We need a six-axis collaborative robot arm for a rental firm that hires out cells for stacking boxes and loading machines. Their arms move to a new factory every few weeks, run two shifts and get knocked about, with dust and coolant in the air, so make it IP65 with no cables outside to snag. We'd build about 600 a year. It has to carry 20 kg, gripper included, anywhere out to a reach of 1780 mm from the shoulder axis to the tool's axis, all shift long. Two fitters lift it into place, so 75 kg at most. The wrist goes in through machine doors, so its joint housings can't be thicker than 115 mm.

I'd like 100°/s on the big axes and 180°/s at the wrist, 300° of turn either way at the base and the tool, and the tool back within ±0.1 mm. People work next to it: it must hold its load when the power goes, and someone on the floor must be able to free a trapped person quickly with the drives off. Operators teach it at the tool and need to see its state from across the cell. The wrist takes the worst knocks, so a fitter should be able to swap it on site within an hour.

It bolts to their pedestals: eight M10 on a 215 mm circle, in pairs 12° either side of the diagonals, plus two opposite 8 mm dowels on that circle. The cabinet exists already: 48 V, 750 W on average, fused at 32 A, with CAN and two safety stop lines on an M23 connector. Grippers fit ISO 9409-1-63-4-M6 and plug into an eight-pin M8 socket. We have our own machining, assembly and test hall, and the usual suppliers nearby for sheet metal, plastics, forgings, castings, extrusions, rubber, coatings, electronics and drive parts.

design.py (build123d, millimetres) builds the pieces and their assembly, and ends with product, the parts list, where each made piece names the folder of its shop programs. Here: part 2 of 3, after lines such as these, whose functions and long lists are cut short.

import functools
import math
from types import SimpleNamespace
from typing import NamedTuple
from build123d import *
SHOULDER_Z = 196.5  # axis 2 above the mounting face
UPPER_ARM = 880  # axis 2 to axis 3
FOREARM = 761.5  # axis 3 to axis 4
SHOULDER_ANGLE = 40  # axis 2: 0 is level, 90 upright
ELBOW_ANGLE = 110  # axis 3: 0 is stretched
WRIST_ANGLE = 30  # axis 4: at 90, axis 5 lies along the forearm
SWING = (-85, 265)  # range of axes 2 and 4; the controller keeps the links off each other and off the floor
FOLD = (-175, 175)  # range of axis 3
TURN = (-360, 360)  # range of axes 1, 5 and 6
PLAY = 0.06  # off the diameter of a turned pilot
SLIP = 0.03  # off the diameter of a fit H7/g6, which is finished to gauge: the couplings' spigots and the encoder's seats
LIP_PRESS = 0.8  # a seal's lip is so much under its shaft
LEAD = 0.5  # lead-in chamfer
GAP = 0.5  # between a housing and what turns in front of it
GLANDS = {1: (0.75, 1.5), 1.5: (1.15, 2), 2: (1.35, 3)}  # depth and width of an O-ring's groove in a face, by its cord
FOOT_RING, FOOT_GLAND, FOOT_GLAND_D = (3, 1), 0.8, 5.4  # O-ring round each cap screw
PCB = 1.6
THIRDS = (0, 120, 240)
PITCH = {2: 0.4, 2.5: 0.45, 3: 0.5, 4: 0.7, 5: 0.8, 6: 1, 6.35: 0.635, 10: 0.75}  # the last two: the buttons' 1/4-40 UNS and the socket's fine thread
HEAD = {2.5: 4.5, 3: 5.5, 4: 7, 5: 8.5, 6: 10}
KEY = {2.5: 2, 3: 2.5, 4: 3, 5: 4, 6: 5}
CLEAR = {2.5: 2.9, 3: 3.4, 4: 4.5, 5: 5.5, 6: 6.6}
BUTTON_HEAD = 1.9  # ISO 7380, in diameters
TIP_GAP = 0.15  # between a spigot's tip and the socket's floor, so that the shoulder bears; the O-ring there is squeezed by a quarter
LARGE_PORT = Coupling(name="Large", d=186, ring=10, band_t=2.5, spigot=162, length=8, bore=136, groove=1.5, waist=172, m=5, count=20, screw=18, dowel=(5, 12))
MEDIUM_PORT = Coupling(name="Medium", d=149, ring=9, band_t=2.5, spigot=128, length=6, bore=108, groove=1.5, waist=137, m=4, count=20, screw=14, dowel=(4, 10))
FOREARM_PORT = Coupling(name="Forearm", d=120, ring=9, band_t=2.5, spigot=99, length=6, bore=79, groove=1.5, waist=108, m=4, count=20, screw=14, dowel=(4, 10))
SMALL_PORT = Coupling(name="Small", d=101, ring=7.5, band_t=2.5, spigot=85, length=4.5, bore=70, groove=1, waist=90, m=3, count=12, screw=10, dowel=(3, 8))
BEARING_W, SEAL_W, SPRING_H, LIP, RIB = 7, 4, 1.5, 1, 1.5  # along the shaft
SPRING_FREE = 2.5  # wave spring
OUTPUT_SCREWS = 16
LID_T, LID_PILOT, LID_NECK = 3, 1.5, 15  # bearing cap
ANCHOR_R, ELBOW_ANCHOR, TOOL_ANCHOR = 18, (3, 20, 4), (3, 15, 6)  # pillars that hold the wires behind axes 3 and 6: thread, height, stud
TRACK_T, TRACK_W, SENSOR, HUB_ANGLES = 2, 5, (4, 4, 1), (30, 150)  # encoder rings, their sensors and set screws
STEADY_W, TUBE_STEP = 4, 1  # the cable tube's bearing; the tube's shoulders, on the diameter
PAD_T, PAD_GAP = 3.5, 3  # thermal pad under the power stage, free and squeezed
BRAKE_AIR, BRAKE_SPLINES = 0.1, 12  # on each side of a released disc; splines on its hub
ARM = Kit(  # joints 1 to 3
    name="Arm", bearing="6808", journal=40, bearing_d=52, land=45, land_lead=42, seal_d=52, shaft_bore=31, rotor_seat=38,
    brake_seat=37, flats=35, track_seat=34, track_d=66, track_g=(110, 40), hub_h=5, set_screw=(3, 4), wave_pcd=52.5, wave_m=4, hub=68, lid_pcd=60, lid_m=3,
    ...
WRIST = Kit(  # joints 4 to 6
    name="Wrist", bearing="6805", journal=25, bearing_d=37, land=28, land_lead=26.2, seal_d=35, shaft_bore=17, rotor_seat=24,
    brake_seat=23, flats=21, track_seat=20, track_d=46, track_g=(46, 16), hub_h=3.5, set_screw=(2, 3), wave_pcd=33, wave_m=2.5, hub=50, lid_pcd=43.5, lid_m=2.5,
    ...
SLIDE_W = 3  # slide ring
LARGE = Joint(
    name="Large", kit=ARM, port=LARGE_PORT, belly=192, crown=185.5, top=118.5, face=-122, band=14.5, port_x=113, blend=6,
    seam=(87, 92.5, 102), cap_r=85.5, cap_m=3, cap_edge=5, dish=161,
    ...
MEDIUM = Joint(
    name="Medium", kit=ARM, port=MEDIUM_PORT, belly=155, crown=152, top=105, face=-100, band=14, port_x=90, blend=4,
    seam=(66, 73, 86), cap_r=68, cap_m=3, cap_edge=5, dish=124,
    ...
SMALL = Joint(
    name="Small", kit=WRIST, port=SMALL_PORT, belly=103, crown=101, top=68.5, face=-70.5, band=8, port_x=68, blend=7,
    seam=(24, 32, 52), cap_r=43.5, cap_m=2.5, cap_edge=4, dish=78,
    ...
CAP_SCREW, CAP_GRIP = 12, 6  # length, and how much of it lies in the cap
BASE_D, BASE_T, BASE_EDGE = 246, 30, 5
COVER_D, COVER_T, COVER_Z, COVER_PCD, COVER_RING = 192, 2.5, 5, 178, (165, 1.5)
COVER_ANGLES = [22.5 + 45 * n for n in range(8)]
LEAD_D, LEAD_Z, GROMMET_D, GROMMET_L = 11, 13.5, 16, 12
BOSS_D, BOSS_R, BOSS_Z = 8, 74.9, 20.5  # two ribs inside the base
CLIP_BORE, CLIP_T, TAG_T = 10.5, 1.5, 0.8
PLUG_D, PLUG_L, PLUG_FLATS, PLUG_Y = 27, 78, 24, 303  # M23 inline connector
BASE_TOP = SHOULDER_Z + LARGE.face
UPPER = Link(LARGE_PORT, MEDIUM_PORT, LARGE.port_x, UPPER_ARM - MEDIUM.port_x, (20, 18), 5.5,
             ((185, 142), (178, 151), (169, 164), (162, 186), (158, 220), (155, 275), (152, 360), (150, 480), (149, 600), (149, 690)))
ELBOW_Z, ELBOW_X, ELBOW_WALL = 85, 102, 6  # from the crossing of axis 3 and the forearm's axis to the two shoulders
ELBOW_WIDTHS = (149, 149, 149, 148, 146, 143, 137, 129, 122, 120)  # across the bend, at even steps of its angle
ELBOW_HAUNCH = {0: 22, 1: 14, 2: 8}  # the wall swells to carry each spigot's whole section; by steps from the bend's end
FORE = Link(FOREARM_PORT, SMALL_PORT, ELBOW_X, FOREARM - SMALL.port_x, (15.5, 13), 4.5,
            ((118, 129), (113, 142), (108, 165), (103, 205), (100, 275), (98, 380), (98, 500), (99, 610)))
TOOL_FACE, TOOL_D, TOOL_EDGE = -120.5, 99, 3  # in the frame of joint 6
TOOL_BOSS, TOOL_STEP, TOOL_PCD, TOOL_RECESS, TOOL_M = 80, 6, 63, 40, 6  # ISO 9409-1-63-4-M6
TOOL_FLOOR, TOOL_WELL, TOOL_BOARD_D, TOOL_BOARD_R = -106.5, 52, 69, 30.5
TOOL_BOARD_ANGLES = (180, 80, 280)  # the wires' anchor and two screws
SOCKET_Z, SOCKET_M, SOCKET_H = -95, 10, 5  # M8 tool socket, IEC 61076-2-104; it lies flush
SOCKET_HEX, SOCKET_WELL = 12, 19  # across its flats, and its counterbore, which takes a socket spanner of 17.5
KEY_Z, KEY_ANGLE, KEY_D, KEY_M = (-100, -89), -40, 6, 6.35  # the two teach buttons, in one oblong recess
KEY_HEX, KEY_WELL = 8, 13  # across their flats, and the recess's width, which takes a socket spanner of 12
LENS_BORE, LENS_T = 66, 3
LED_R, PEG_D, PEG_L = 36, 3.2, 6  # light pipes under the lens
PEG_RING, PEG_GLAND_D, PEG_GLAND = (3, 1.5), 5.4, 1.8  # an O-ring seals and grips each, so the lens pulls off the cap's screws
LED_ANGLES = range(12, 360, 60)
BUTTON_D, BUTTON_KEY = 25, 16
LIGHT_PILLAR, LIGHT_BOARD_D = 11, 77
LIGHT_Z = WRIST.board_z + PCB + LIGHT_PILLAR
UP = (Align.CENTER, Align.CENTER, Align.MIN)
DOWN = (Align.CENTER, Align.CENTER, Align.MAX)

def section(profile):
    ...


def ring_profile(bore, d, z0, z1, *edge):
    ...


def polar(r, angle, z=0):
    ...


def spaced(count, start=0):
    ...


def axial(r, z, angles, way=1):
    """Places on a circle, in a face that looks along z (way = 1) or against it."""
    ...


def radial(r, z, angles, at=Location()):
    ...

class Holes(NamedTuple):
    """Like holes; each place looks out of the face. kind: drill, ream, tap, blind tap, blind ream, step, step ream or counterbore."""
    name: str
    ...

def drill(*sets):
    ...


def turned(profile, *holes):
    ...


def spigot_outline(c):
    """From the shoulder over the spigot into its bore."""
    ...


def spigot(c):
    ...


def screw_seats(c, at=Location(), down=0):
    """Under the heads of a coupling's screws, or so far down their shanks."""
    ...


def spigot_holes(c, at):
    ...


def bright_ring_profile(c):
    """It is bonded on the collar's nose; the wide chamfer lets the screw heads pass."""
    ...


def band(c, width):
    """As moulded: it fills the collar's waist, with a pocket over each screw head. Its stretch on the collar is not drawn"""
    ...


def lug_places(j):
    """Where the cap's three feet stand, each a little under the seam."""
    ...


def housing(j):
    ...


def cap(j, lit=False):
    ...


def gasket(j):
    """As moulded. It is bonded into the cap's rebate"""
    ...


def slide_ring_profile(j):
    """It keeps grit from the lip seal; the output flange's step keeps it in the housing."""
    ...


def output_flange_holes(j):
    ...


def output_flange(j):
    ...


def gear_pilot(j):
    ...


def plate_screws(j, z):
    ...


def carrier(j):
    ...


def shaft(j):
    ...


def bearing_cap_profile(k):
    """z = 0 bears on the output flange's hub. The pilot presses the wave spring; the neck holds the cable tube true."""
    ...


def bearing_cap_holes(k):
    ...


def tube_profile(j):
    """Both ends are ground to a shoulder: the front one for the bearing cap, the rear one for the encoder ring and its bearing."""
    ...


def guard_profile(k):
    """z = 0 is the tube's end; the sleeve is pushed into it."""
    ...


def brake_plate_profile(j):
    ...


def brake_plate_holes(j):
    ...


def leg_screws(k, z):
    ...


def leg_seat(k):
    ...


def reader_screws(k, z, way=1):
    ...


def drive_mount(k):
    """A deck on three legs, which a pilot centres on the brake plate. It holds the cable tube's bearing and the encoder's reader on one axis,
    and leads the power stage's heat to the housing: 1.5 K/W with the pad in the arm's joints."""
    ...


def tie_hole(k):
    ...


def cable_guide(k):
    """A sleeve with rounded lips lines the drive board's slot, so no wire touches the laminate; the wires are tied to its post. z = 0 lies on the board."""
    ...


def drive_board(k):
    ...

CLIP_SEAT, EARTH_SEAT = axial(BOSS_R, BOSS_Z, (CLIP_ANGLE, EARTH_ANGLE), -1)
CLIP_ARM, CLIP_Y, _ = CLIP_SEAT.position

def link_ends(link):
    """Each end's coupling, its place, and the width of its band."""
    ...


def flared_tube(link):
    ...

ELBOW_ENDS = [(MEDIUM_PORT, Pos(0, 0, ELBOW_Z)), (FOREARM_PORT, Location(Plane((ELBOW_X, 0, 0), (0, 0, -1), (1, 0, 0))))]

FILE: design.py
def elbow_bend(inset=0):
    """A quarter bend from joint 3 to the forearm, or its hollow, which narrows to the spigots' bores. Its back is"""
    x, z = ELBOW_X - FOREARM_PORT.ring, ELBOW_Z - MEDIUM_PORT.ring
    last = len(ELBOW_WIDTHS) - 1
    rounds = []
    for n, width in enumerate(ELBOW_WIDTHS):
        cos, sin = math.cos(n * math.pi / 2 / last), math.sin(n * math.pi / 2 / last)
        past = 0.5 * bool(inset)
        centre = Vector(x * (1 - cos) + past * (n == last), 0, z * (1 - sin) + past * (n == 0))
        across = Vector(MEDIUM_PORT.d * cos, 0, FOREARM_PORT.d * sin)
        wall = ELBOW_HAUNCH.get(min(n, last - n), inset) if inset else 0
        u, v = across.normalized() * (across.length / 2 - wall), Vector(0, width / 2 - wall, 0)
        rounds.append(Wire([Edge.make_spline([centre + u * p.X + v * p.Y for p in (polar(1, a) for a in spaced(24))], periodic=True, parameters=list(range(25)))]))
    return Solid.make_loft(rounds)


def elbow_holes():
    return [holes for c, at in ELBOW_ENDS for holes in spigot_holes(c, at)]


ELBOW_BORED = 8  # how far each spigot's bore runs on into the bend


def make_elbow_adapter():
    with BuildPart() as elbow:
        add(elbow_bend())
        add(elbow_bend(ELBOW_WALL), mode=Mode.SUBTRACT)
        for c, at in ELBOW_ENDS:
            nose = spigot(c)
            with Locations(at):
                Cylinder(c.bore / 2, c.ring + ELBOW_BORED, align=DOWN, mode=Mode.SUBTRACT)
                add(nose)
        drill(*elbow_holes())
    return elbow.part


# ---------------------------------------------------------------- tool flange
def tool_flange_profile():
    c, z = SMALL_PORT, SMALL.face
    return [(0, TOOL_FACE + TOOL_STEP), (TOOL_RECESS, TOOL_FACE + TOOL_STEP), (TOOL_RECESS, TOOL_FACE, LEAD), (TOOL_BOSS - 0.02, TOOL_FACE, 1),
            (TOOL_BOSS - 0.02, TOOL_FACE + TOOL_STEP), (TOOL_D, TOOL_FACE + TOOL_STEP, TOOL_EDGE), (TOOL_D, z - c.ring, LEAD),
            *[(d, z + height, *edge) for d, height, *edge in spigot_outline(c)], (c.bore, TOOL_FLOOR), (TOOL_WELL, TOOL_FLOOR),
            (TOOL_WELL, TOOL_FLOOR - 4), (0, TOOL_FLOOR - 4)]


def socket_place(sunk=0):
    return radial(TOOL_D / 2 - sunk, SOCKET_Z, [0])


def key_places(sunk=0):
    return [radial(TOOL_D / 2 - sunk, z, [KEY_ANGLE])[0] for z in KEY_Z]


KEY_SUNK = 2  # the buttons seat on the floor of their recess; they and the socket go in with thread sealant
TOOL_WALL = (TOOL_D - SMALL_PORT.bore) / 2


def tool_flange_holes():
    return [Holes("tool screws", "blind tap", TOOL_M, 9, axial(TOOL_PCD / 2, TOOL_FACE, spaced(4, 45), -1)),
            Holes("tool dowel", "blind ream", TOOL_M, 7, axial(TOOL_PCD / 2, TOOL_FACE, [0], -1)),
            Holes("board screws", "blind tap", 3, 6, axial(TOOL_BOARD_R, TOOL_FLOOR, TOOL_BOARD_ANGLES)),
            Holes("socket seat", "counterbore", SOCKET_WELL, SOCKET_H, socket_place()),
            Holes("socket", "tap", SOCKET_M, TOOL_WALL + 1, socket_place()),
            Holes("buttons", "tap", KEY_M, TOOL_WALL + 1, key_places()),
            *spigot_holes(SMALL_PORT, Pos(0, 0, SMALL.face))]


def make_tool_flange():
    with BuildPart() as flange:
        revolve(section(tool_flange_profile()), Axis.Z)
        with BuildSketch(Plane(radial(TOOL_D / 2, sum(KEY_Z) / 2, [KEY_ANGLE])[0])):
            SlotCenterToCenter(KEY_Z[1] - KEY_Z[0], KEY_WELL)
        extrude(amount=-KEY_SUNK, mode=Mode.SUBTRACT)
        drill(*tool_flange_holes())
    return flange.part


# ---------------------------------------------------------------- the pieces of each size
def make_large_housing():
    return housing(LARGE)


def make_large_cap():
    return cap(LARGE)


def make_large_cap_gasket():
    return gasket(LARGE)


def make_large_motor_carrier():
    return carrier(LARGE)


def make_large_motor_shaft():
    return shaft(LARGE)


def make_large_output_flange():
    return output_flange(LARGE)


def make_large_slide_ring():
    return turned(slide_ring_profile(LARGE))


def make_large_cable_tube():
    return turned(tube_profile(LARGE))


def make_large_brake_plate():
    return turned(brake_plate_profile(LARGE), *brake_plate_holes(LARGE))


def make_large_joint_band():
    return band(LARGE_PORT, LARGE.band - GAP)


def make_medium_housing():
    return housing(MEDIUM)


def make_medium_cap():
    return cap(MEDIUM)


def make_medium_cap_gasket():
    return gasket(MEDIUM)


def make_medium_motor_carrier():
    return carrier(MEDIUM)


def make_medium_motor_shaft():
    return shaft(MEDIUM)


def make_medium_output_flange():
    return output_flange(MEDIUM)


def make_medium_slide_ring():
    return turned(slide_ring_profile(MEDIUM))


def make_medium_cable_tube():
    return turned(tube_profile(MEDIUM))


def make_medium_brake_plate():
    return turned(brake_plate_profile(MEDIUM), *brake_plate_holes(MEDIUM))


def make_medium_joint_band():
    return band(MEDIUM_PORT, MEDIUM.band - GAP)


def make_small_housing():
    return housing(SMALL)


def make_small_cap():
    return cap(SMALL)


def make_small_cap_gasket():
    return gasket(SMALL)


def make_small_motor_carrier():
    return carrier(SMALL)


def make_small_motor_shaft():
    return shaft(SMALL)


def make_small_output_flange():
    return output_flange(SMALL)


def make_small_slide_ring():
    return turned(slide_ring_profile(SMALL))


def make_small_cable_tube():
    return turned(tube_profile(SMALL))


def make_small_brake_plate():
    return turned(brake_plate_profile(SMALL), *brake_plate_holes(SMALL))


def make_small_joint_band():
    return band(SMALL_PORT, SMALL.band - GAP)


def make_large_link_band():
    return band(LARGE_PORT, UPPER.bands[0])


def make_large_bright_ring():
    return turned(bright_ring_profile(LARGE_PORT))


def make_medium_link_band():
    return band(MEDIUM_PORT, UPPER.bands[1])


def make_medium_bright_ring():
    return turned(bright_ring_profile(MEDIUM_PORT))


def make_forearm_link_band():
    return band(FOREARM_PORT, FORE.bands[0])


def make_forearm_bright_ring():
    return turned(bright_ring_profile(FOREARM_PORT))


def make_small_link_band():
    return band(SMALL_PORT, FORE.bands[1])


def make_small_bright_ring():
    return turned(bright_ring_profile(SMALL_PORT))


def make_arm_bearing_cap():
    return turned(bearing_cap_profile(ARM), *bearing_cap_holes(ARM))


def make_arm_cable_guard():
    return turned(guard_profile(ARM))


def make_arm_cable_guide():
    return cable_guide(ARM)


def make_arm_drive_mount():
    return drive_mount(ARM)


def make_arm_drive_board():
    return drive_board(ARM)


def make_wrist_bearing_cap():
    return turned(bearing_cap_profile(WRIST), *bearing_cap_holes(WRIST))


def make_wrist_cable_guard():
    return turned(guard_profile(WRIST))


def make_wrist_cable_guide():
    return cable_guide(WRIST)


def make_wrist_drive_mount():
    return drive_mount(WRIST)


def make_wrist_drive_board():
    return drive_board(WRIST)


def make_light_cap():
    return cap(SMALL, lit=True)


def make_upper_arm():
    return flared_tube(UPPER)


def make_forearm():
    return flared_tube(FORE)


# ---------------------------------------------------------------- bought units
def roller_z(j):
    return j.gear_back - j.m - 2 - j.roller * 0.75


def raceway(j, d, side):
    """The vee for the crossed rollers, in a ring's face of diameter d."""
    pitch, half = j.spline_d + 0.5, j.roller / math.sqrt(2) + 0.03
    mouth = half - abs(d - pitch) / 2
    return [(d, roller_z(j) - mouth), (pitch + side * 2 * half, roller_z(j)), (d, roller_z(j) + mouth)]


def gear_holes(j, z, depth):
    return Holes("gear screws", "drill", CLEAR[j.m], depth, axial(j.gear_pcd / 2, z, spaced(12, 15), -1))


def make_outer_race(j):
    bore, top, seal = j.spline_d + 1, j.gear_back - j.m, j.spline_d + 2 * j.m
    return turned([(seal, j.race_z), (j.gear_d, j.race_z, 0.3), (j.gear_d, top), (bore, top), *raceway(j, bore, 1)[::-1],
                   (bore, j.race_z + j.m), (seal, j.race_z + j.m)], gear_holes(j, j.race_z, j.race_w))


def spline_threads(j):
    return Holes("output screws", "tap", j.m, 2 * j.m + 1, axial(j.out_pcd / 2, j.gear_z, spaced(OUTPUT_SCREWS), -1))


def make_circular_spline(j):
    """The rigid toothed ring, in one with the inner race."""
    d, top, teeth = j.spline_d - 0.03, j.gear_back - j.m - 1, j.wave_z + j.wave_w + 1
    return turned([(j.flex_d + 2.6, j.gear_z), (d, j.gear_z, LEAD), *raceway(j, d, -1), (d, top), (j.flex_d + 8, top),
                   (j.flex_d + 8, teeth), (j.flex_d + 2.6, teeth)], spline_threads(j))


def make_flexspline(j):
    """A thin hat: toothed lip, sleeve, diaphragm and rim."""
    brim, lip = j.gear_back - j.m, j.wave_z + j.wave_w
    return turned([(j.flex_d + 0.1, j.wave_z), (j.flex_d + 2.4, j.wave_z), (j.flex_d + 2.4, lip), (j.flex_d + 1.3, lip + 1), (j.flex_d + 1.3, brim),
                   (j.gear_d, brim), (j.gear_d, j.gear_back), (gear_pilot(j), j.gear_back, LEAD), (gear_pilot(j), brim + 0.6), (j.flex_d + 0.1, brim + 0.6)],
                  gear_holes(j, brim, j.m))


def make_crossed_rollers(j):
    """Rollers, leaning in and out in turn."""
    with BuildPart() as rollers:
        with Locations(*[Rot(0, 0, a) * Pos(j.spline_d / 2 + 0.25, 0, roller_z(j)) * Rot(0, 45 + 90 * n, 0) for n, a in enumerate(spaced(32))]):
            Cylinder(j.roller / 2, j.roller - 0.4)
    return rollers.part


def lip_seal(shaft_d, d, z, width):
    mid = (shaft_d + d) / 2
    return turned([(shaft_d + 1, z), (d + 0.2, z, 0.4), (d + 0.2, z + width, 0.4), (mid + 1.5, z + width), (mid + 1.5, z + width / 3), (mid - 1, z + width / 3),
                   (mid - 1, z + width - 0.3), (shaft_d - LIP_PRESS, z + width - 0.3), (shaft_d - LIP_PRESS, z + width - 1)])


def make_gear_seal(j):
    return lip_seal(j.spline_d, j.spline_d + 2 * j.m, j.race_z, j.m)


def make_rim_seal(j):
    return lip_seal(j.rim, j.mouth, 0, j.rim_seal)


def make_wave_generator(j):
    k = j.kit
    return turned(ring_profile(k.land, j.cam_d, j.wave_z, j.wave_z + j.wave_w, 0.4),
                  Holes("screws", "drill", CLEAR[k.wave_m], j.wave_w, axial(k.wave_pcd / 2, j.wave_z, spaced(4), -1)))


def make_flexible_bearing(j):
    z0, z1, race = j.wave_z, j.wave_z + j.wave_w, (j.flex_d - j.cam_d) / 5
    inner, outer = j.cam_d + race, j.flex_d - race
    return turned([(j.cam_d, z0), (inner, z0), (inner, z0 + 1), (outer, z0 + 1), (outer, z0), (j.flex_d, z0),
                   (j.flex_d, z1), (outer, z1), (outer, z1 - 1), (inner, z1 - 1), (inner, z1), (j.cam_d, z1)])


def make_stator(j):
    with BuildPart() as stack:
        revolve(section(ring_profile(j.air_d, j.stator, j.stack_z, j.stack_z + j.stack, 0.3)), Axis.Z)
        with Locations((0, 0, j.stack_z)):
            with PolarLocations(j.air_d / 2, 12):
                Box(2.4, 1.2, j.stack, align=UP, mode=Mode.SUBTRACT)  # slot mouths
    return stack.part


def winding_d(j):
    return j.stator - 5


def make_winding(j):
    with BuildPart() as coils:
        for z in (j.stack_z - j.winding, j.stack_z + j.stack):
            revolve(section(ring_profile(j.air_d + 3, winding_d(j), z, z + j.winding, 1)), Axis.Z)
    return coils.part


def make_rotor(j):
    with BuildPart() as rotor:
        revolve(section(ring_profile(j.kit.rotor_seat, j.air_d - 1.2, j.stack_z - 1, j.stack_z + j.stack + 1, 0.2)), Axis.Z)
        with Locations((0, 0, j.stack_z - 1)):
            with PolarLocations(j.air_d / 2, 14):
                Box(6, 0.6, j.stack + 2, align=UP, mode=Mode.SUBTRACT)  # between the magnets
    return rotor.part


def ring_split(k):
    return k.journal + 3.8


def make_bearing_inner(k):
    return turned([(k.journal, 0, 0.3), (ring_split(k), 0), (ring_split(k), BEARING_W), (k.journal, BEARING_W, 0.3)])


def make_bearing_outer(k):
    bore, shield = ring_split(k) + 0.1, k.bearing_d - 3.8
    return turned([(bore, 0.3), (shield, 0.3), (shield, 0), (k.bearing_d, 0, 0.3), (k.bearing_d, BEARING_W, 0.3), (shield, BEARING_W),
                   (shield, BEARING_W - 0.3), (bore, BEARING_W - 0.3)])


def make_steady_inner(k):
    return turned([(k.tube, 0, 0.2), (k.tube + 2, 0), (k.tube + 2, STEADY_W), (k.tube, STEADY_W, 0.2)])


def make_steady_outer(k):
    bore, shield = k.tube + 2.1, k.steady_d - 2
    return turned([(bore, 0.3), (shield, 0.3), (shield, 0), (k.steady_d, 0, 0.2), (k.steady_d, STEADY_W, 0.2), (shield, STEADY_W),
                   (shield, STEADY_W - 0.3), (bore, STEADY_W - 0.3)])


def make_shaft_seal(k):
    return lip_seal(k.land, k.seal_d, 0, SEAL_W)


def make_snap_ring(ring):
    with BuildPart() as clip:
        with BuildSketch():
            Circle(max(ring.groove, ring.edge) / 2)
            Circle(min(ring.groove, ring.edge) / 2, mode=Mode.SUBTRACT)
            with Locations((ring.groove / 2, 0)):
                Rectangle(10, 4, mode=Mode.SUBTRACT)
        extrude(amount=ring.t)
    return clip.part


def make_wave_spring(k):
    """The room that it takes as fitted."""
    return turned(ring_profile(k.bearing_d - 6, k.bearing_d - 0.4, 0, SPRING_H))


def brake_layers(k):
    """Friction plate, disc and armature are alike in thickness."""
    return round(k.brake_h / 8, 1)


def make_brake(k):
    t, room, bore = brake_layers(k), k.brake_pcd - 2 * k.brake_m, k.brake_seat + 8
    return turned([(bore, 0), (k.brake_d, 0), (k.brake_d, t), (k.brake_d - 1, t), (k.brake_d - 1, 2 * t), (k.brake_d, 2 * t), (k.brake_d, k.brake_h, LEAD),
                   (bore, k.brake_h), (bore, 2 * t), (room, 2 * t), (room, t), (bore, t)],
                  Holes("screws", "drill", CLEAR[k.brake_m], k.brake_h, axial(k.brake_pcd / 2, k.brake_h, spaced(3, 90))))


def brake_splines(k, play=0):
    with BuildSketch() as splines:
        Circle(k.brake_seat / 2 + 2 + play)
        with PolarLocations(k.brake_seat / 2 + 2, BRAKE_SPLINES):
            Rectangle(2 + 2 * play, k.brake_seat / 8 + 2 * play)
    return splines.sketch


def make_brake_hub(k):
    """It sits on the shaft's flats, between a shoulder and the encoder ring."""
    tall = k.track_z - k.brake_z
    with BuildPart() as hub:
        extrude(brake_splines(k), tall)
        with BuildSketch():
            Circle(k.brake_seat / 2)
            Rectangle(k.flats, k.brake_seat, mode=Mode.INTERSECT)
        extrude(amount=tall, mode=Mode.SUBTRACT)
        Cone(k.brake_seat / 2 + 0.2, k.brake_seat / 2 - 1.3, 1.5, align=UP, mode=Mode.SUBTRACT)
    return hub.part


def make_brake_disc(k):
    """Released. It slides on the hub's splines, so that the springs clamp both its faces and put no load on the shaft."""
    t = brake_layers(k)
    with BuildPart() as disc:
        revolve(section(ring_profile(0, k.brake_pcd - 2 * k.brake_m - 2, t + BRAKE_AIR, 2 * t - BRAKE_AIR)), Axis.Z)
        extrude(brake_splines(k, SLIP), k.brake_h, mode=Mode.SUBTRACT)
    return disc.part


def hub_screws(k, seat, z):
    """Two set screws hold an encoder ring on its seat."""
    m, length = k.set_screw
    return Holes("set screws", "tap", m, length + GAP, radial(seat / 2 + length, z + k.hub_h / 2, HUB_ANGLES))


def motor_track_screws(k):
    return hub_screws(k, k.track_seat - SLIP, k.track_z)


def output_track_screws(k):
    return hub_screws(k, k.tube, k.track_top)


def make_motor_track(k):
    hub, hollow, web = k.track_seat - SLIP + 2 * k.set_screw[1], k.track_d - 2 * TRACK_W, k.track_z + k.hub_h / 2
    ways = Holes("ways to the set screws", "drill", k.set_screw[0] + 0.2, (k.track_d - hub) / 2, radial(k.track_d / 2, web, HUB_ANGLES))
    return turned([(k.track_seat, k.track_z, 0.3), (k.track_d, k.track_z), (k.track_d, k.track_top), (hollow, k.track_top), (hollow, k.shaft_end),
                   (k.track_seat, k.shaft_end)], ways, motor_track_screws(k))


def output_track_d(k):
    return k.track_d - 2 * TRACK_W - 2


def make_output_track(k):
    """It stands on the tube's shoulder; the inner ring of the tube's bearing stands on it."""
    bore, hub, z, top = k.tube + SLIP, k.tube + 2 * k.set_screw[1], k.shaft_end + GAP, k.steady_z - GAP
    return turned([(bore, z), (output_track_d(k), z), (output_track_d(k), k.track_top), (hub, k.track_top), (hub, top), (k.tube + 2, top),
                   (k.tube + 2, k.steady_z), (bore, k.steady_z)], output_track_screws(k))


GH_SOCKET = (10.8, 4.1, 4.3)  # JST GH, 6 poles, side entry


def reader_mouth(k):
    return k.mount_bore / 2 - 1


def make_reader(k):
    """Its edge is centred by the drive mount's legs."""
    with BuildPart() as reader:
        revolve(section(ring_profile(k.steady_d + 2, k.mount_bore - PLAY, 0, PCB)), Axis.Z)
        drill(Holes("screws", "drill", CLEAR[2.5], PCB, reader_screws(k, PCB)))
        for d in (k.track_d, output_track_d(k)):  # two sensors face each other across each track, which cancels its run-out
            with PolarLocations((d - TRACK_W) / 2, 2):
                Box(*SENSOR, align=DOWN)
        with Locations((0, reader_mouth(k), 0)):
            Box(*GH_SOCKET, align=(Align.CENTER, Align.MAX, Align.MAX))
    return reader.part


def make_thermal_pad(k):
    with BuildPart() as pad:
        Box(*k.pad[1], PAD_T, align=UP)
    return pad.part


def make_set_screw(m, length):
    """ISO 4026"""
    with BuildPart() as screw:
        revolve(section([(0, -length), (m, -length, 0.12 * m), (m, 0), (0, 0)]), Axis.Z)
        with BuildSketch():
            RegularPolygon(m / 4, 6, major_radius=False)
        extrude(amount=-0.4 * m, mode=Mode.SUBTRACT)
    return screw.part


@functools.cache
def make_screw(m, length, button=False):
    """ISO 4762, or ISO 7380 with a button head."""
    tall = 0.55 * m if button else m
    head = [(BUTTON_HEAD * m, 0), (BUTTON_HEAD * m, 0.15 * m), (1.5 * m, 0.4 * m), (0.8 * m, tall)] if button else [(HEAD[m], 0), (HEAD[m], tall, m / 10)]
    with BuildPart() as screw:
        revolve(section([(0, -length), (m, -length, m / 10), (m, 0), *head, (0, tall)]), Axis.Z)
        with BuildSketch(Plane.XY.offset(tall)):
            RegularPolygon((KEY[m] - 0.5 * button) / 2, 6, major_radius=False)
        extrude(amount=-0.55 * tall, mode=Mode.SUBTRACT)
    return screw.part


PILLAR_STUD, PILLAR_THREAD = 6, 6


def make_dowel(d, length):
    """ISO 8734, m6"""
    return turned([(0, 0), (d + 0.01, 0, d / 10), (d + 0.01, length, d / 20), (0, length)])


def make_pillar(m, tall, stud):
    """A stud below and a thread above."""
    with BuildPart() as pillar:
        with BuildSketch():
            RegularPolygon(HEAD[m] / 2, 6, major_radius=False, rotation=30)
        extrude(amount=tall)
        Cylinder(m / 2, stud, align=DOWN)
        with Locations((0, 0, tall)):
            Cylinder(m / 2, PILLAR_THREAD, align=DOWN, mode=Mode.SUBTRACT)
    return pillar.part


BUTTON_H = SMALL.top + 0.5 - LIGHT_Z - PCB
FOAM, FOAM_GAP, FOAM_D = 4, 2.7, 32  # washer between the button's collar and the cap: free, squeezed, diameter
BUTTON_SEAT = SMALL.top - SMALL.cap_wall - FOAM_GAP - LIGHT_Z - PCB


def key_foot(d, z):
    """The collar that keeps a button's key in its barrel."""
    return [(d, z + 1), (d + 1, z + 1), (d + 1, z), (0, z)]


def make_button_body():
    return turned([(0, 0), (BUTTON_D, 0), (BUTTON_D, BUTTON_SEAT - 2), (FOAM_D, BUTTON_SEAT - 2), (FOAM_D, BUTTON_SEAT), (BUTTON_D, BUTTON_SEAT),
                   (BUTTON_D, BUTTON_H, LEAD), (BUTTON_D - 4, BUTTON_H), (BUTTON_KEY, BUTTON_H - 1.5), *key_foot(BUTTON_KEY, BUTTON_H - 5)])


def make_button_key():
    return turned([(0, BUTTON_H), (BUTTON_KEY, BUTTON_H, 1), *key_foot(BUTTON_KEY, BUTTON_H - 5)])


def make_button_seal():
    return turned(ring_profile(BUTTON_D, FOAM_D, -FOAM / 2, FOAM / 2))


def make_o_ring(bore, cord):
    with BuildPart() as ring:
        Torus((bore + cord) / 2, cord / 2)
    return ring.part


KEY_L, SOCKET_L = TOOL_WALL - KEY_SUNK, TOOL_WALL - SOCKET_H


KEY_STEM, HEX_H = 3.5, 2


def hexagon(across, bore):
    """The head of a screwed-in fitting."""
    with BuildSketch() as head:
        RegularPolygon(across / 2, 6, major_radius=False)
        Circle(bore / 2, mode=Mode.SUBTRACT)
    return head.sketch


def make_teach_button():
    with BuildPart() as button:
        revolve(section([(0, -KEY_L), (KEY_M, -KEY_L), (KEY_M, GAP), (KEY_STEM, GAP), *key_foot(KEY_STEM, -2)]), Axis.Z)
        extrude(hexagon(KEY_HEX, KEY_D), HEX_H)
    return button.part


def make_teach_key():
    return turned([(0, HEX_H + 1), (KEY_D, HEX_H + 1, LEAD), (KEY_D, HEX_H - GAP), (KEY_STEM, HEX_H - GAP), *key_foot(KEY_STEM, -2)])


def make_tool_socket():
    with BuildPart() as socket:
        revolve(section([(0, -SOCKET_L), (SOCKET_M, -SOCKET_L), (SOCKET_M, SOCKET_H, LEAD), (8, SOCKET_H), (8, -1), (5.6, -1), (5.6, 4), (0, 4)]), Axis.Z)
        extrude(hexagon(SOCKET_HEX, 8), HEX_H + 1)
        drill(Holes("contacts", "drill", 0.7, 4, axial(1.9, 4, spaced(7)) + [Pos(0, 0, 4)]))
    return socket.part


def make_grommet():
    return turned(ring_profile(LEAD_D, GROMMET_D + 1.1, -GROMMET_L, 0, LEAD))


def make_cable_clip():
    """A P-clip along y, which bites into the lead's jacket; it hangs from z = 0."""
    with BuildPart() as clip:
        with BuildSketch(Plane.XZ):
            Rectangle(CLIP_ARM, CLIP_T, align=(Align.MIN, Align.MAX))
            with Locations((0, LEAD_Z - BOSS_Z)):
                Circle(BOSS_Z - LEAD_Z - 0.1)
                Circle(CLIP_BORE / 2, mode=Mode.SUBTRACT)
        extrude(amount=4.5, both=True)
        with Locations((CLIP_ARM, 0, 0)):
            Cylinder(4.4, CLIP_T, align=DOWN)
            Hole(CLEAR[4] / 2)
    return clip.part


def make_base_plug():
    """From the lead outward: cable clamp with two screws, shell with spanner flats, and coupling nut."""
    clamp, nut = 12, PLUG_L - 24
    with BuildPart() as plug:
        revolve(section([(0, 0), (PLUG_D - 3, 0, 1.5), (PLUG_D - 3, clamp), (PLUG_D - 1, clamp), (PLUG_D - 1, nut - 2), (PLUG_D - 3, nut - 2), (PLUG_D - 3, nut),
                         (PLUG_D, nut), (PLUG_D, PLUG_L, 1), (23, PLUG_L), (23, PLUG_L - 12), (0, PLUG_L - 12)]), Axis.Z)
        with Locations(*radial(PLUG_D / 2, clamp / 2, (0, 180))):
            Cylinder(3.5, 3, align=DOWN)
            Box(7, 1, 1, align=DOWN, mode=Mode.SUBTRACT)
        with Locations(*radial(PLUG_FLATS / 2, 30, (90, 270))):
            Box(9, PLUG_D, 3, align=UP, mode=Mode.SUBTRACT)
        drill(Holes("contacts", "drill", 2, 8, axial(6, PLUG_L - 12, spaced(8)) + [Pos(0, 0, PLUG_L - 12)]))
    return plug.part


# ---------------------------------------------------------------- the pose
def heading(angle):
    return Vector(math.cos(math.radians(angle)), 0, math.sin(math.radians(angle)))


def frame(origin, x, z):
    return Location(Plane(origin, x, z))


def point(place, *local):
    return [round(v, 3) for v in (place * Pos(*local)).position]


def way(place, *local):
    return [round(v, 6) for v in (place * Pos(*local)).position - place.position]


BACK = Vector(0, 1, 0)
UPPER_WAY, FORE_WAY = heading(SHOULDER_ANGLE), heading(SHOULDER_ANGLE + ELBOW_ANGLE)
HAND_ANGLE = SHOULDER_ANGLE + ELBOW_ANGLE + WRIST_ANGLE - 90
WRIST_STEP = SMALL.port_x - SMALL.face
AT = {1: frame((0, 0, SHOULDER_Z), -BACK, (0, 0, 1))}  # each joint's housing
AT[2] = frame(AT[1].position - BACK * (LARGE.port_x - LARGE.face), UPPER_WAY, -BACK)

AT[3] = frame(AT[2].position + UPPER_WAY * UPPER_ARM, -UPPER_WAY, -BACK)
ELBOW_AT = frame(AT[3].position + BACK * (ELBOW_Z - MEDIUM.face), FORE_WAY, -BACK)
AT[4] = frame(ELBOW_AT.position + FORE_WAY * FOREARM, -FORE_WAY, BACK)
AT[5] = frame(AT[4].position - BACK * WRIST_STEP, BACK, -heading(HAND_ANGLE))
AT[6] = frame(AT[5].position + heading(HAND_ANGLE) * WRIST_STEP, -heading(HAND_ANGLE), heading(HAND_ANGLE - 90))
UPPER_AT, FORE_AT = frame(AT[2].position, -BACK, UPPER_WAY), frame(ELBOW_AT.position, BACK, FORE_WAY)
PLUG_AT = frame((0, PLUG_Y, PLUG_D / 2), (1, 0, 0), BACK)
TOOL_BOARD_AT, LIGHT_BOARD_AT = AT[6] * Pos(0, 0, TOOL_FLOOR), AT[6] * Pos(0, 0, LIGHT_Z)

# number: name, size, body of the housing, body of the output, the spigot that the output sits on, range, angle as drawn
AXES = {1: ("base", LARGE, "shoulder", "foot", Pos(0, 0, BASE_TOP), TURN, 0),
        2: ("shoulder", LARGE, "upper arm", "shoulder", AT[1] * LARGE.port_place, SWING, SHOULDER_ANGLE),
        3: ("elbow", MEDIUM, "upper arm", "forearm", ELBOW_AT * ELBOW_ENDS[0][1], FOLD, ELBOW_ANGLE),
        4: ("wrist 1", SMALL, "forearm", "wrist", AT[5] * SMALL.port_place, SWING, WRIST_ANGLE),
        5: ("wrist 2", SMALL, "wrist", "hand", AT[6] * SMALL.port_place, TURN, 0),
        6: ("wrist 3", SMALL, "hand", "tool", AT[6] * Pos(0, 0, SMALL.face), TURN, 0)}

# ---------------------------------------------------------------- list of pieces
RED, GREY, CAP_GREY = "#7d1620 paint", "#b4b6ba paint", "#c6c7c7 plastic"
PIECES = {}


def made(name, material, finish, **more):
    PIECES[name] = {"folder": name.lower().replace(" ", "_"), "material": material, "finish": finish, **more}
    return name


def bought(name, unit, material, finish, grams, **more):
    PIECES[name] = {"bought": unit, "material": material, "finish": finish, "grams": grams, **more}
    return name


def screw(m, length, standard="ISO4762"):
    name = {"ISO4762": "Screw", "ISO7380": "Button screw", "ISO4026": "Set screw"}[standard] + f" M{m}x{length}"
    PIECES[name] = {"bought": f"{standard} M{m}x{length}", "finish": "blackened steel"}  # cap heads class 12.9, the others 10.9; all with threadlocker
    return name


def thread(m, place, depth, male=False):
    return {"male": male, "d": m, "pitch": PITCH[m], "from": point(place, 0, 0, 0), "to": point(place, 0, 0, -depth)}


def o_ring(bore, cord):
    name = f"O-ring {bore:g}x{cord:g}"
    PIECES[name] = {"bought": f"ORING {bore:g}x{cord:g}"}
    return name


def pillar(m, tall, stud):
    return bought(f"Pillar M{m}x{tall}", f"male-female hexagon standoff M{m} x {tall} + {stud}, {HEAD[m]} across flats, brass", "brass", "brass",
                  round(tall * HEAD[m] ** 2 / 135, 1), threads=[thread(m, Pos(), stud, True), thread(m, Pos(0, 0, tall), PILLAR_THREAD)])


# ---------------------------------------------------------------- copies, in the order of assembly
PLACES, BODIES, JOINS, JOINTS, COUPLES, DRIVES, ORDER = {}, {"foot": []}, [], [], [], [], []
FITTED = {}  # by axis: the copies that later steps and the wiring need


def place(piece, body, *places):
    """Adds copies of a piece to a body, and gives their names."""
    known = PLACES.setdefault(piece, [])
    names = [f"{piece}-{len(known) + n + 1}" for n in range(len(places))]
    known.extend(places)
    BODIES.setdefault(body, []).extend(names)
    return names


def put(steps, names, side=None, travel=0, join=None):
    """One step of assembly. join: the copy that these are joined to, and how."""
    steps.append({"put": names, **({"from": side, "travel": travel} if side else {})})
    JOINS.extend([name, *join] for name in names if join)
    return names[0]


def drive_in(steps, body, m, length, at, places, standard="ISO4762", sunk=0):
    """Screws that all point the same way."""
    return put(steps, place(screw(m, length, standard), body, *[at * p for p in places]), way(at * places[0], 0, 0, 1), length + 2 * m + sunk)


def seal_face(steps, body, size, at, gap=0):
    """Lays a greased O-ring in its groove, in a face that looks along the z of at."""
    put(steps, place(o_ring(*size), body, at * Pos(0, 0, (gap - GLANDS[size[1]][0]) / 2)), way(at, 0, 0, 1), 60)


def bond_ring(steps, body, c, at, collar):
    put(steps, place(made(f"{c.name} bright ring", "aluminium 6061-T6", "polished aluminium"), body, at), way(at, 0, 0, -1), 30, (collar, "glue"))


def joint_module(n):
    """A joint, built aside from its motor outward."""
    name, j, fixed, output, spigot_at, limits, angle = AXES[n]
    k, at, rotor, steps = j.kit, AT[n], f"{name} rotor", []
    out = spigot_at * Pos(0, 0, -j.face)
    rear, front, far = way(at, 0, 0, 1), way(at, 0, 0, -1), j.top - j.face
    gear = f"strain wave reducer, hat unit {j.size} with crossed roller bearing, {j.ratio - 1} to 1, {j.peak} N m peak"
    motor = f"frameless torque motor {j.stator} x {j.stack}, 48 V {j.motor_w} W, {j.motor_nm} N m"
    brake = f"hollow spring-applied brake {j.brake_nm} N m, 48 V {k.brake_w} W, {k.brake_d} x {k.brake_h}"
    encoder = f"dual absolute magnetic ring encoder {k.track_d}, 3.3 V SPI, motor track 17 bit with a self-powered turn counter, output track 20 bit"
    bearing = f"thin section bearing {k.bearing}-2RS, {k.journal} x {k.bearing_d} x {BEARING_W}"
    seal = bought(f"{k.name} shaft seal", f"rotary shaft seal {k.land} x {k.seal_d} x {SEAL_W}", "rubber FKM", "black rubber", k.land // 9)
    outer = bought(f"{k.name} bearing outer ring", bearing, "bearing steel", "ground steel", k.journal / 2)
    inner = bought(f"{k.name} bearing inner ring", bearing, "bearing steel", "ground steel", k.journal // 3)

    # motor
    cup = put(steps, place(made(f"{j.name} motor carrier", "aluminium 6061-T6", "aluminium"), fixed, at))
    put(steps, place(seal, fixed, at * Pos(0, 0, j.rear_bearing - RIB) * Rot(180, 0, 0)), front, 20, (cup, "press"))
    rear_rings = place(outer, fixed, at * Pos(0, 0, j.rear_bearing)) + place(inner, rotor, at * Pos(0, 0, j.rear_bearing))
    put(steps, rear_rings, rear, far)
    bore_ring, shaft_ring = (
        place(bought(f"{k.name} {seat} snap ring", f"snap ring without lugs, circlip {kind} {d} x {ring.t}", "spring steel", "blackened steel", d // 13, flexible=True),
              body, at * Pos(0, 0, j.rear_bearing + BEARING_W))
        for seat, kind, d, ring, body in (("bore", "SB", k.bearing_d, k.bore_ring, fixed), ("shaft", "SW", k.journal, k.shaft_ring, rotor)))
    put(steps, bore_ring, rear, far)
    stator = (place(bought(f"{j.name} stator", motor, "laminated silicon steel", "steel", j.motor_g[0]), fixed, at)
              + place(bought(f"{j.name} winding", motor, "copper, potted", "copper", j.motor_g[1]), fixed, at))
    put(steps, stator, rear, far)
    spindle = put(steps, place(made(f"{j.name} motor shaft", "alloy steel 42CrMo4", "ground steel"), rotor, at), front, far)
    put(steps, shaft_ring, rear, far)
    magnets = put(steps, place(bought(f"{j.name} rotor", motor, "steel ring with neodymium magnets", "nickel", j.motor_g[2]), rotor, at), rear, far, (spindle, "glue"))

    # gear and housing
    parts = (("outer race", fixed, "bearing steel", "grey steel"), ("circular spline", output, "bearing steel", "bright steel"),
             ("flexspline", fixed, "alloy steel", "bright steel"), ("crossed rollers", fixed, "bearing steel", "ground steel"),
             ("gear seal", fixed, "rubber NBR", "black rubber"), ("wave generator", rotor, "alloy steel", "blackened steel"),
             ("flexible bearing", rotor, "bearing steel", "ground steel"))
    unit = {part: place(bought(f"{j.name} {part}", gear, material, finish, grams), body, out if body == output else at)[0]
            for (part, body, material, finish), grams in zip(parts, j.gear_g)}
    holes = spline_threads(j)
    PIECES[f"{j.name} circular spline"]["threads"] = [thread(j.m, p, holes.depth) for p in holes.places]
    seal_face(steps, fixed, j.brim_ring, at * Pos(0, 0, j.gear_back) * Rot(180, 0, 0))  # between brim and outer race the unit has its own O-ring
    put(steps, list(unit.values()), front, far)
    drive_in(steps, rotor, k.wave_m, j.wave_screw, at, axial(k.wave_pcd / 2, j.wave_z, spaced(4), -1))
    tee = put(steps, place(made(f"{j.name} housing", "aluminium A356", RED), fixed, at), rear, far)
    drive_in(steps, fixed, j.m, j.gear_screw, at, gear_holes(j, j.race_z, 0).places)

    # output
    lip = bought(f"{j.name} rim seal", f"thin rotary lip seal {j.rim} x {j.mouth} x {j.rim_seal:g}, greased", "rubber NBR", "black rubber", j.rim // 15)
    put(steps, place(lip, fixed, at * Pos(0, 0, j.front + SLIDE_W + j.rim_seal) * Rot(180, 0, 0)), front, 20, (tee, "press"))
    put(steps, place(made(f"{j.name} slide ring", "PTFE", "black plastic"), fixed, at), front, 20, (tee, "press"))
    aside = []
    flange = put(aside, place(made(f"{j.name} output flange", "aluminium 7075-T6", "anodised aluminium"), output, out))
    bond_ring(aside, output, j.port, spigot_at, flange)
    seal_face(aside, output, j.spline_ring, out * Pos(0, 0, j.gear_z))
    ORDER.append({"group": f"flange {n}", "steps": aside})
    put(steps, [f"@flange {n}"], front, 60)
    drive_in(steps, output, j.m, j.out_screw, out, output_flange_holes(j)[0].places)
    put(steps, place(seal, output, out * Pos(0, 0, j.gear_z - LIP - SEAL_W)), front, 40, (flange, "press"))
    front_rings = place(outer, output, out * Pos(0, 0, j.front_bearing)) + place(inner, rotor, at * Pos(0, 0, j.front_bearing))
    put(steps, front_rings, front, 40)
    spring = bought(f"{k.name} wave spring", f"wave spring washer for a bore of {k.bearing_d}, free height {SPRING_FREE}", "spring steel", "steel", 2)
    put(steps, place(spring, output, out * Pos(0, 0, j.front_bearing - SPRING_H)), front, 40)
    aside = []
    lid = put(aside, place(made(f"{k.name} bearing cap", "aluminium 6061-T6", "aluminium"), output, out * Pos(0, 0, j.hub_z)))
    tube = put(aside, place(made(f"{j.name} cable tube", "aluminium 6061-T6", "aluminium"), output, out), rear, 20, (lid, "glue"))
    ORDER.append({"group": f"tube {n}", "steps": aside})
    put(steps, [f"@tube {n}"], front, far)
    drive_in(steps, output, k.lid_m, 8, out * Pos(0, 0, j.hub_z), bearing_cap_holes(k)[0].places)

    # brake, encoder and drive, from the cap's end
    put(steps, place(made(f"{j.name} brake plate", "aluminium 6061-T6", "aluminium"), fixed, at), rear, far)
    drive_in(steps, fixed, k.m, k.plate_screw, at, plate_screws(j, k.mount_z))
    parts = (("brake", fixed, "mild steel S235", "zinc steel"), ("brake disc", rotor, "steel disc with linings", "black linings"), ("brake hub", rotor, "steel C45", "steel"))
    coil = put(steps, [place(bought(f"{j.brake} {part}", brake, material, finish, grams), body, at * Pos(0, 0, k.brake_z))[0]
                       for (part, body, material, finish), grams in zip(parts, k.brake_g)], rear, far)
    drive_in(steps, fixed, k.brake_m, k.brake_screw, at, axial(k.brake_pcd / 2, k.brake_z + k.brake_h, spaced(3, 90)))
    for part, body, seat, holes, grams in (("motor", rotor, at, motor_track_screws(k), k.track_g[0]), ("output", output, out, output_track_screws(k), k.track_g[1])):
        ring = bought(f"{k.name} {part} encoder ring", encoder, "steel, magnetic rubber", "blackened steel", grams,
                      threads=[thread(holes.d, p, k.set_screw[1]) for p in holes.places])
        put(steps, place(ring, body, seat), rear, far)
        for hole in holes.places:
            drive_in(steps, body, *k.set_screw, seat, [hole], "ISO4026", k.track_d / 4)
    steady = f"thin section bearing {k.steady}-ZZ, {k.tube} x {k.steady_d} x {STEADY_W}"
    steady_rings = (place(bought(f"{k.name} tube bearing outer ring", steady, "bearing steel", "ground steel", k.tube // 6), fixed, at * Pos(0, 0, k.steady_z))
                    + place(bought(f"{k.name} tube bearing inner ring", steady, "bearing steel", "ground steel", k.tube // 8), output, out * Pos(0, 0, k.steady_z)))
    put(steps, steady_rings, rear, 30)
    aside = []
    mount = put(aside, place(made(f"{k.name} drive mount", "aluminium 6061-T6", "aluminium"), fixed, at))
    reader = put(aside, place(bought(f"{k.name} encoder reader", encoder, "FR4", "green plastic", k.board_d // 6), fixed, at * Pos(0, 0, k.reader_z)), front, 60)
    drive_in(aside, fixed, 2.5, 6, at, reader_screws(k, k.reader_z, -1), sunk=k.deck_z - k.mount_z)
    pad = "insulating thermal gap pad {} x {} x {}, 5 W/mK, self-adhesive".format(*k.pad[1], PAD_T)
    put(aside, place(bought(f"{k.name} thermal pad", pad, "silicone", "grey rubber", math.prod(k.pad[1]) // 90), fixed, at * Pos(*k.pad[0], k.deck_top)), rear, 20, (mount, "glue"))
    ORDER.append({"group": f"mount {n}", "steps": aside})
    put(steps, [f"@mount {n}"], rear, far)
    drive_in(steps, fixed, *k.leg_screw, at, leg_screws(k, leg_seat(k)))
    guard = made(f"{k.name} cable guard", "rubber NBR", "black rubber")
    put(steps, place(guard, output, out * Pos(0, 0, k.tube_end)), rear, far, (tube, "press"))
    put(steps, place(guard, output, out * Pos(0, 0, j.hub_z - LID_T) * Rot(180, 0, 0)), front, 30, (tube, "press"))
    aside, post_at = [], at * Pos(tie_hole(k), 0, k.board_z)
    board = put(aside, place(made(f"{k.name} drive board", "FR4", "green plastic"), fixed, at * Pos(0, 0, k.board_z)))
    guide = made(f"{k.name} cable guide", "PA6", "white plastic")
    tie_post = put(aside, place(guide, fixed, at * Pos(0, 0, k.board_z + PCB)), rear, 20)
    drive_in(aside, fixed, 2.5, 8, post_at, [Rot(180, 0, 0)], "ISO7380")
    ORDER.append({"group": f"drive {n}", "steps": aside})
    put(steps, [f"@drive {n}"], rear, far)
    tops = axial(k.post_r, k.board_z + PCB, THIRDS)
    if n == 6:
        put(steps, place(pillar(k.m, LIGHT_PILLAR, PILLAR_STUD), fixed, *[at * p for p in tops]), rear, 30)
    else:
        drive_in(steps, fixed, k.m, 6, at, tops)
    anchor = None
    if n == 3:
        seat = out * Pos(0, 0, j.hub_z) * bearing_cap_holes(k)[1].places[0]
        anchor = put(steps, place(pillar(*ELBOW_ANCHOR), output, seat), front, 30)
    ORDER.append({"group": f"joint {n}", "steps": steps})

    JOINS.extend([[stator[0], cup, "glue"], [rear_rings[1], spindle, "press"], [front_rings[1], spindle, "press"], [steady_rings[1], tube, "press"]])
    carried = n <= 2  # joints 1 and 2 stand on their output, and turn their own housing
    hinge = {"type": "hinge", "at": point(at, 0, 0, roller_z(j)), "axis": rear if n <= 3 else front}
    JOINTS.append({"name": name, "on": output if carried else fixed, "moves": fixed if carried else output, **hinge, "range": [v - angle for v in limits]})
    JOINTS.append({"name": rotor, "on": fixed, "moves": rotor, **hinge})
    COUPLES.append({"follows": rotor, "drive": name, "ratio": -j.ratio if carried else j.ratio, "unit": True,
                    "between": [unit["flexible bearing"], unit["flexspline" if carried else "circular spline"]]})
    DRIVES.append({"joint": name, "by": [stator[0], magnets], "rated": j.rated, "peak": j.peak, "speed": j.speed, "brake": True})
    FITTED[n] = SimpleNamespace(housing=tee, flange=flange, board=board, winding=stator[1], brake=coil, reader=reader, mount=mount, tie_post=tie_post, anchor=anchor)


BANDS = []


def link_module(name, link, body, at):
    steps = []
    tube = put(steps, place(made(name, "aluminium A356", GREY), body, at))
    for c, end, _ in link_ends(link):
        bond_ring(steps, body, c, at * end, tube)
    ORDER.append({"group": f"{body} tube", "steps": steps})
    return tube


def couple(c, at, body, new, owner, collar, cover):
    """Joins a new member to the arm. at: the spigot's place; owner and collar: the copies with spigot and collar."""
    spigot_is_new = new in (owner, "@tool flange", *[f"@joint {n}" for n in FITTED if FITTED[n].housing == owner])
    side = way(at, 0, 0, -1 if spigot_is_new else 1)
    steps = [{"put": [new]}] if spigot_is_new else ORDER
    d, length = c.dowel
    dowel = bought(f"Dowel {d}x{length}", f"dowel pin ISO 8734, {d} m6 x {length}", "hardened steel", "ground steel", round(d * d * length / 162, 1))
    dowel_at, = radial(c.dowel_r, c.dowel_z, [0], at)
    put(steps, place(dowel, body, dowel_at), way(dowel_at, 0, 0, 1), 20, (owner, "press"))
    seal_face(steps, body, c.o_ring, at * Pos(0, 0, c.length), TIP_GAP)
    if spigot_is_new:
        ORDER.append({"group": f"{owner} with ring", "steps": steps})
        new = f"@{owner} with ring"
    put(ORDER, [new], side, 60)
    for seat in screw_seats(c):
        drive_in(ORDER, body, c.m, c.screw, at, [seat], "ISO7380")
    BANDS.append((place(made(cover, "rubber EPDM", "black rubber"), body, at)[0], collar))


def close_joint(n):
    _, j, body, *_ = AXES[n]
    at, rear, front = AT[n], way(AT[n], 0, 0, 1), way(AT[n], 0, 0, -1)
    aside = []
    lid = put(aside, place(made("Light cap" if n == 6 else f"{j.name} cap", "PC-ABS V0", CAP_GREY), body, at))
    put(aside, place(made(f"{j.name} cap gasket", "rubber NBR", "black rubber"), body, at), front, 60, (lid, "glue"))
    put(aside, place(o_ring(*FOOT_RING), body, *[at * p * Pos(0, 0, FOOT_GLAND / 2) for p in lug_places(j)]), front, 60)
    ORDER.append({"group": f"cap {n}", "steps": aside})
    put(ORDER, [f"@cap {n}"], rear, 60)
    drive_in(ORDER, body, j.cap_m, CAP_SCREW, at, [p * Pos(0, 0, CAP_GRIP) for p in lug_places(j)], sunk=40)
    return lid


def build_arm():
    for n in AXES:
        joint_module(n)
    casting = lambda name, body, at: place(made(name, "aluminium A356", GREY), body, at)[0]
    tee, flange = ({n: getattr(FITTED[n], part) for n in AXES} for part in ("housing", "flange"))

    base = put(ORDER, [casting("Base", "foot", Pos())])
    grommet = bought("Lead grommet", f"sealing grommet {GROMMET_D} x {GROMMET_L} for a cable of {LEAD_D}", "rubber EPDM", "grey rubber", 2)
    put(ORDER, place(grommet, "foot", *radial(BASE_D / 2, LEAD_Z, [90])), list(BACK), 20, (base, "press"))
    plug = bought("Base plug", "hybrid circular connector M23, 4 power pins of 30 A, 4 signal pins and earth, cable mount, IP67", "brass, nickel plated", "nickel", 110)
    put(ORDER, place(plug, "foot", PLUG_AT), list(BACK), 20)
    clip, below, under = bought("Cable clip", f"P-clip {CLIP_BORE} mm, band 9 wide, nylon, M4", "PA6", "black plastic", 1), [0, 0, -1], COVER_Z - COVER_T
    put(ORDER, place(clip, "foot", Pos(0, CLIP_Y, BOSS_Z)), below, 40)
    drive_in(ORDER, "foot", 4, 10, Pos(), [CLIP_SEAT * Pos(0, 0, CLIP_T), EARTH_SEAT * Pos(0, 0, TAG_T)], "ISO7380", BOSS_Z)
    seal_face(ORDER, "foot", COVER_RING, Pos(0, 0, COVER_Z) * Rot(180, 0, 0))
    put(ORDER, place(made("Base cover", "aluminium 5052-H32", "aluminium"), "foot", Pos(0, 0, under)), below, 40)
    drive_in(ORDER, "foot", 4, 10, Pos(), axial(COVER_PCD / 2, under, COVER_ANGLES, -1), "ISO7380")

    couple(LARGE_PORT, AXES[1][4], "foot", "@joint 1", base, flange[1], "Large joint band")
    couple(LARGE_PORT, AXES[2][4], "shoulder", "@joint 2", tee[1], flange[2], "Large joint band")
    upper = link_module("Upper arm", UPPER, "upper arm", UPPER_AT)
    couple(LARGE_PORT, AT[2] * LARGE.port_place, "upper arm", "@upper arm tube", tee[2], upper, "Large link band")
    couple(MEDIUM_PORT, AT[3] * MEDIUM.port_place, "upper arm", "@joint 3", tee[3], upper, "Medium link band")
    elbow = casting("Elbow adapter", "forearm", ELBOW_AT)
    couple(MEDIUM_PORT, AXES[3][4], "forearm", elbow, elbow, flange[3], "Medium joint band")
    fore = link_module("Forearm", FORE, "forearm", FORE_AT)
    couple(FOREARM_PORT, ELBOW_AT * ELBOW_ENDS[1][1], "forearm", "@forearm tube", elbow, fore, "Forearm link band")
    couple(SMALL_PORT, AT[4] * SMALL.port_place, "forearm", "@joint 4", tee[4], fore, "Small link band")
    couple(SMALL_PORT, AXES[4][4], "wrist", "@joint 5", tee[5], flange[4], "Small joint band")
    couple(SMALL_PORT, AXES[5][4], "hand", "@joint 6", tee[6], flange[5], "Small joint band")

    # tool flange
    steps, at, rear = [], AT[6], way(AT[6], 0, 0, 1)
    tool = put(steps, place(made("Tool flange", "aluminium 6061-T6", "anodised aluminium"), "tool", at))
    put(steps, place(made("Tool board", "FR4", "green plastic"), "tool", TOOL_BOARD_AT), rear, 60)
    anchor, *screws = axial(TOOL_BOARD_R, PCB, TOOL_BOARD_ANGLES)
    drive_in(steps, "tool", 3, 6, TOOL_BOARD_AT, screws)
    FITTED[6].anchor = put(steps, place(pillar(*TOOL_ANCHOR), "tool", TOOL_BOARD_AT * anchor), rear, 60)
    seat = at * socket_place(SOCKET_H)[0]
    socket = bought("Tool socket", "circular connector M8 A, 8 pins, front panel mount M10 x 0.75, hexagon 12, with leads, 30 V, 1.5 A", "brass, nickel plated", "nickel", 8,
                    threads=[thread(SOCKET_M, Pos(), SOCKET_L, True)])
    put(steps, place(socket, "tool", seat), way(seat, 0, 0, 1), 20)
    unit = "sealed miniature push button, bush 1/4-40, hexagon 8, momentary, with leads, 24 V 0.1 A"
    for seat in [at * p for p in key_places(KEY_SUNK)]:
        put(steps, place(bought("Teach button", unit, "brass", "blackened steel", 3, threads=[thread(KEY_M, Pos(), KEY_L, True)]), "tool", seat)
            + place(bought("Teach button key", unit, "PA6", "black plastic", 0.2), "tool", seat), way(seat, 0, 0, 1), 20)
    ORDER.append({"group": "tool flange", "steps": steps})
    couple(SMALL_PORT, AXES[6][4], "tool", "@tool flange", tool, flange[6], "Small joint band")

    # light board, bands and caps
    steps, unit = [], "sealed board-mount push button 25 mm, momentary, 24 V 0.1 A"
    light = put(steps, place(made("Light board", "FR4", "green plastic"), "hand", LIGHT_BOARD_AT))
    button = put(steps, place(bought("Cap button", unit, "stainless steel 304", "chrome", 12), "hand", LIGHT_BOARD_AT * Pos(0, 0, PCB))
                 + place(bought("Cap button key", unit, "stainless steel 304", "aluminium", 3), "hand", LIGHT_BOARD_AT * Pos(0, 0, PCB)), rear, 20)
    JOINS.append([button, light, "solder"])
    washer = bought("Button seal", f"closed-cell foam sealing washer {BUTTON_D} x {FOAM_D} x {FOAM}", "EPDM foam", "black rubber", 0.2)
    put(steps, place(washer, "hand", LIGHT_BOARD_AT * Pos(0, 0, PCB + BUTTON_SEAT + FOAM_GAP / 2)), rear, 20)
    ORDER.append({"group": "light board", "steps": steps})
    put(ORDER, ["@light board"], rear, 40)
    drive_in(ORDER, "hand", 3, 6, LIGHT_BOARD_AT, axial(WRIST.post_r, PCB, THIRDS))
    for band, collar in BANDS:  # each waits, stretched, on the member beside its coupling, and is then slid over the screws
        ORDER.append({"put": [band], "in_place": "opened"})
        JOINS.append([band, collar, "press"])
    caps = [close_joint(n) for n in AXES]
    grips = place(o_ring(*PEG_RING), "hand", *[at * p for p in axial(LED_R, SMALL.top - LENS_T - PEG_GLAND / 2, LED_ANGLES)])
    put(ORDER, grips, rear, 20, (caps[-1], "press"))
    lens = put(ORDER, place(made("Lens", "PC", "#c4f0cc plastic"), "hand", at), rear, 20)
    JOINS.extend([lens, grip, "press"] for grip in grips)


# ---------------------------------------------------------------- wiring
# Rails   48 V from the control cabinet through the base plug: 16 A as a rule, 32 A without end, 60 A for two seconds. The cabinet fuses it at 32 A,
#         and four AWG16 wires and contacts a pole carry it as far as the elbow. There a 15 A blade fuse (F1) in a holder feeds the wrist (10 A without end,
#         18 A for a second) through three AWG22 wires (6.6 A each) and contacts a pole. The tool board has a fuse of 2 A.
#         12 V (1 A), 5 V and 3.3 V (0.2 A) on each drive board; 24 V (1 A) for the tool on the tool board.
# Earth   The lead's earth core is screwed to the base; its screen ends on the plug's shell.
# Stop    The stop button, its safety relay and two contactors are in the cabinet. Two lines of 48 V, each fused at 1.6 A, come from that relay, and
#         no motor can feed them: BRAKE_FEED is the only supply of the six brake coils (1.1 A), and STO switches the supply of all gate drivers.
#         On a stop the drives ramp down; the relay drops BRAKE_FEED, and 0.2 s later STO and the contactors, whatever the controllers do.
#         The resistor that takes the braking energy is in the cabinet too.
# Rescue  With the drives off, a key switch in the cabinet puts a battery on BRAKE_FEED alone. A brake then opens while SW1 on its drive board is held;
#         the joint's cap comes off for that, and on joint 6 the light board too.
# Bus     48 V and the stop lines run from board to board, through each hollow shaft (J1; at the elbow J6, behind F1) and each side port (J2).
#         They are loose fine-stranded wires. Their crimped contacts are threaded through the shaft, and the plug's housing goes on afterwards.
# CAN     A twisted pair of its own (lay 15) runs beside them, through each shaft (J7) and each port (J8), and ends in 120 ohms in the cabinet and on the
#         tool board (J5). In the base's lead it is a twisted pair in a screen of its own.
# Joint   Motor: three half bridges, J3, by its own leads (peaks of 33, 19 and 11 A in the three sizes). Each phase has a four-terminal
#         shunt, whose sense pads an amplifier reads through two tracks of their own.
#         Encoders: J4, by a six-wire jumper. Brake: low-side switch with diode, J5, by its own leads.
# Hand    Lamps and cap button: J6 of the last drive board. Tool socket and teach buttons: J2 to J4 of the tool board.
GH_AXIS = 2.1  # middle of a JST GH socket above its board
SIGNAL_COLOURS = ("red", "black", "white", "brown", "green", "yellow", "grey", "blue")
MOTOR_LEADS = {"Large": "AWG12 PTFE flex", "Medium": "AWG14 PTFE flex", "Small": "AWG20 PTFE flex"}
BUS_AMPS = {1: 32, 2: 32, 3: 26, 4: 10, 5: 10, 6: 7, 7: 0.7}  # to each board, without end
PLUG_PINS = (1, 1, 2, 2, 7, 3, 3, 4, 4, 8, 5, 6, 9)  # the lead's cores in the base plug; a 4 mm2 power contact takes two
CAN_WIRE, CAN_COLOURS, CAN_D = "AWG26 PTFE flex", ("yellow", "green"), 1.8
PAIR_DEPTH, PAIR_TAPE = 45, 83  # from the forearm's last seam to its two plug pairs, and to the tape behind them
FREE = {  # free lengths along each run
    "Large motor": [97], "Medium motor": [97], "Small motor": [60], "Arm brake": [45], "Wrist brake": [35], "Arm encoder": [32], "Wrist encoder": [28],
    "Light": [22], "Tool socket": [28], "Button 1": [23], "Button 2": [35],
    "Bus 1": [229.5, 15, 298, 33], "Bus 2": [65, 285, 33], "Bus 3": [65, 845, 65], "Bus 4": [34, 217, 705, 170], "Bus 4 wrist": [125, 70], "Earth": [90],
    "Bus 5": [22, 170, 70], "Bus 6": [22, 170, 70], "Bus 7": [22, 180, 25],
    "CAN 1": [290, 34], "CAN 2": [58, 275, 34], "CAN 3": [58, 845, 58], "CAN 4": [34, 206, 700, 170], "CAN 4 wrist": [125, 36],
    "CAN 5": [24, 165, 36], "CAN 6": [24, 165, 36], "CAN 7": [24, 176, 21]}


def socket_end(n, ref):
    return {"board": FITTED[n].board, "ref": ref}


def lead_end(copy, place, at, out, row, pitch):
    return {"on": copy, "by": "lead", "at": point(place, *at), "out": way(place, *out), "row": way(place, *row), "pitch": pitch}


def run(name, *stops):
    """Ends, holds and points in turn; the free lengths go in after each end or hold."""
    lengths = iter(FREE.get(name, [0] * 4))
    return [item for stop in stops[:-1] for item in ([stop, next(lengths)] if isinstance(stop, str) else [stop])] + [stops[-1]]


def jumper(name, size, after, a, b, points, nets, wire, amps, colours=SIGNAL_COLOURS):
    return {"name": name, "after": after, "ends": {"a": a, "b": b}, "runs": [run(size, "a", *points, "b")],
            "wires": [[net, f"a.{pin}", f"b.{pin}", f"{wire} {colour}", amps] for pin, (net, colour) in enumerate(zip(nets, colours), 1)]}
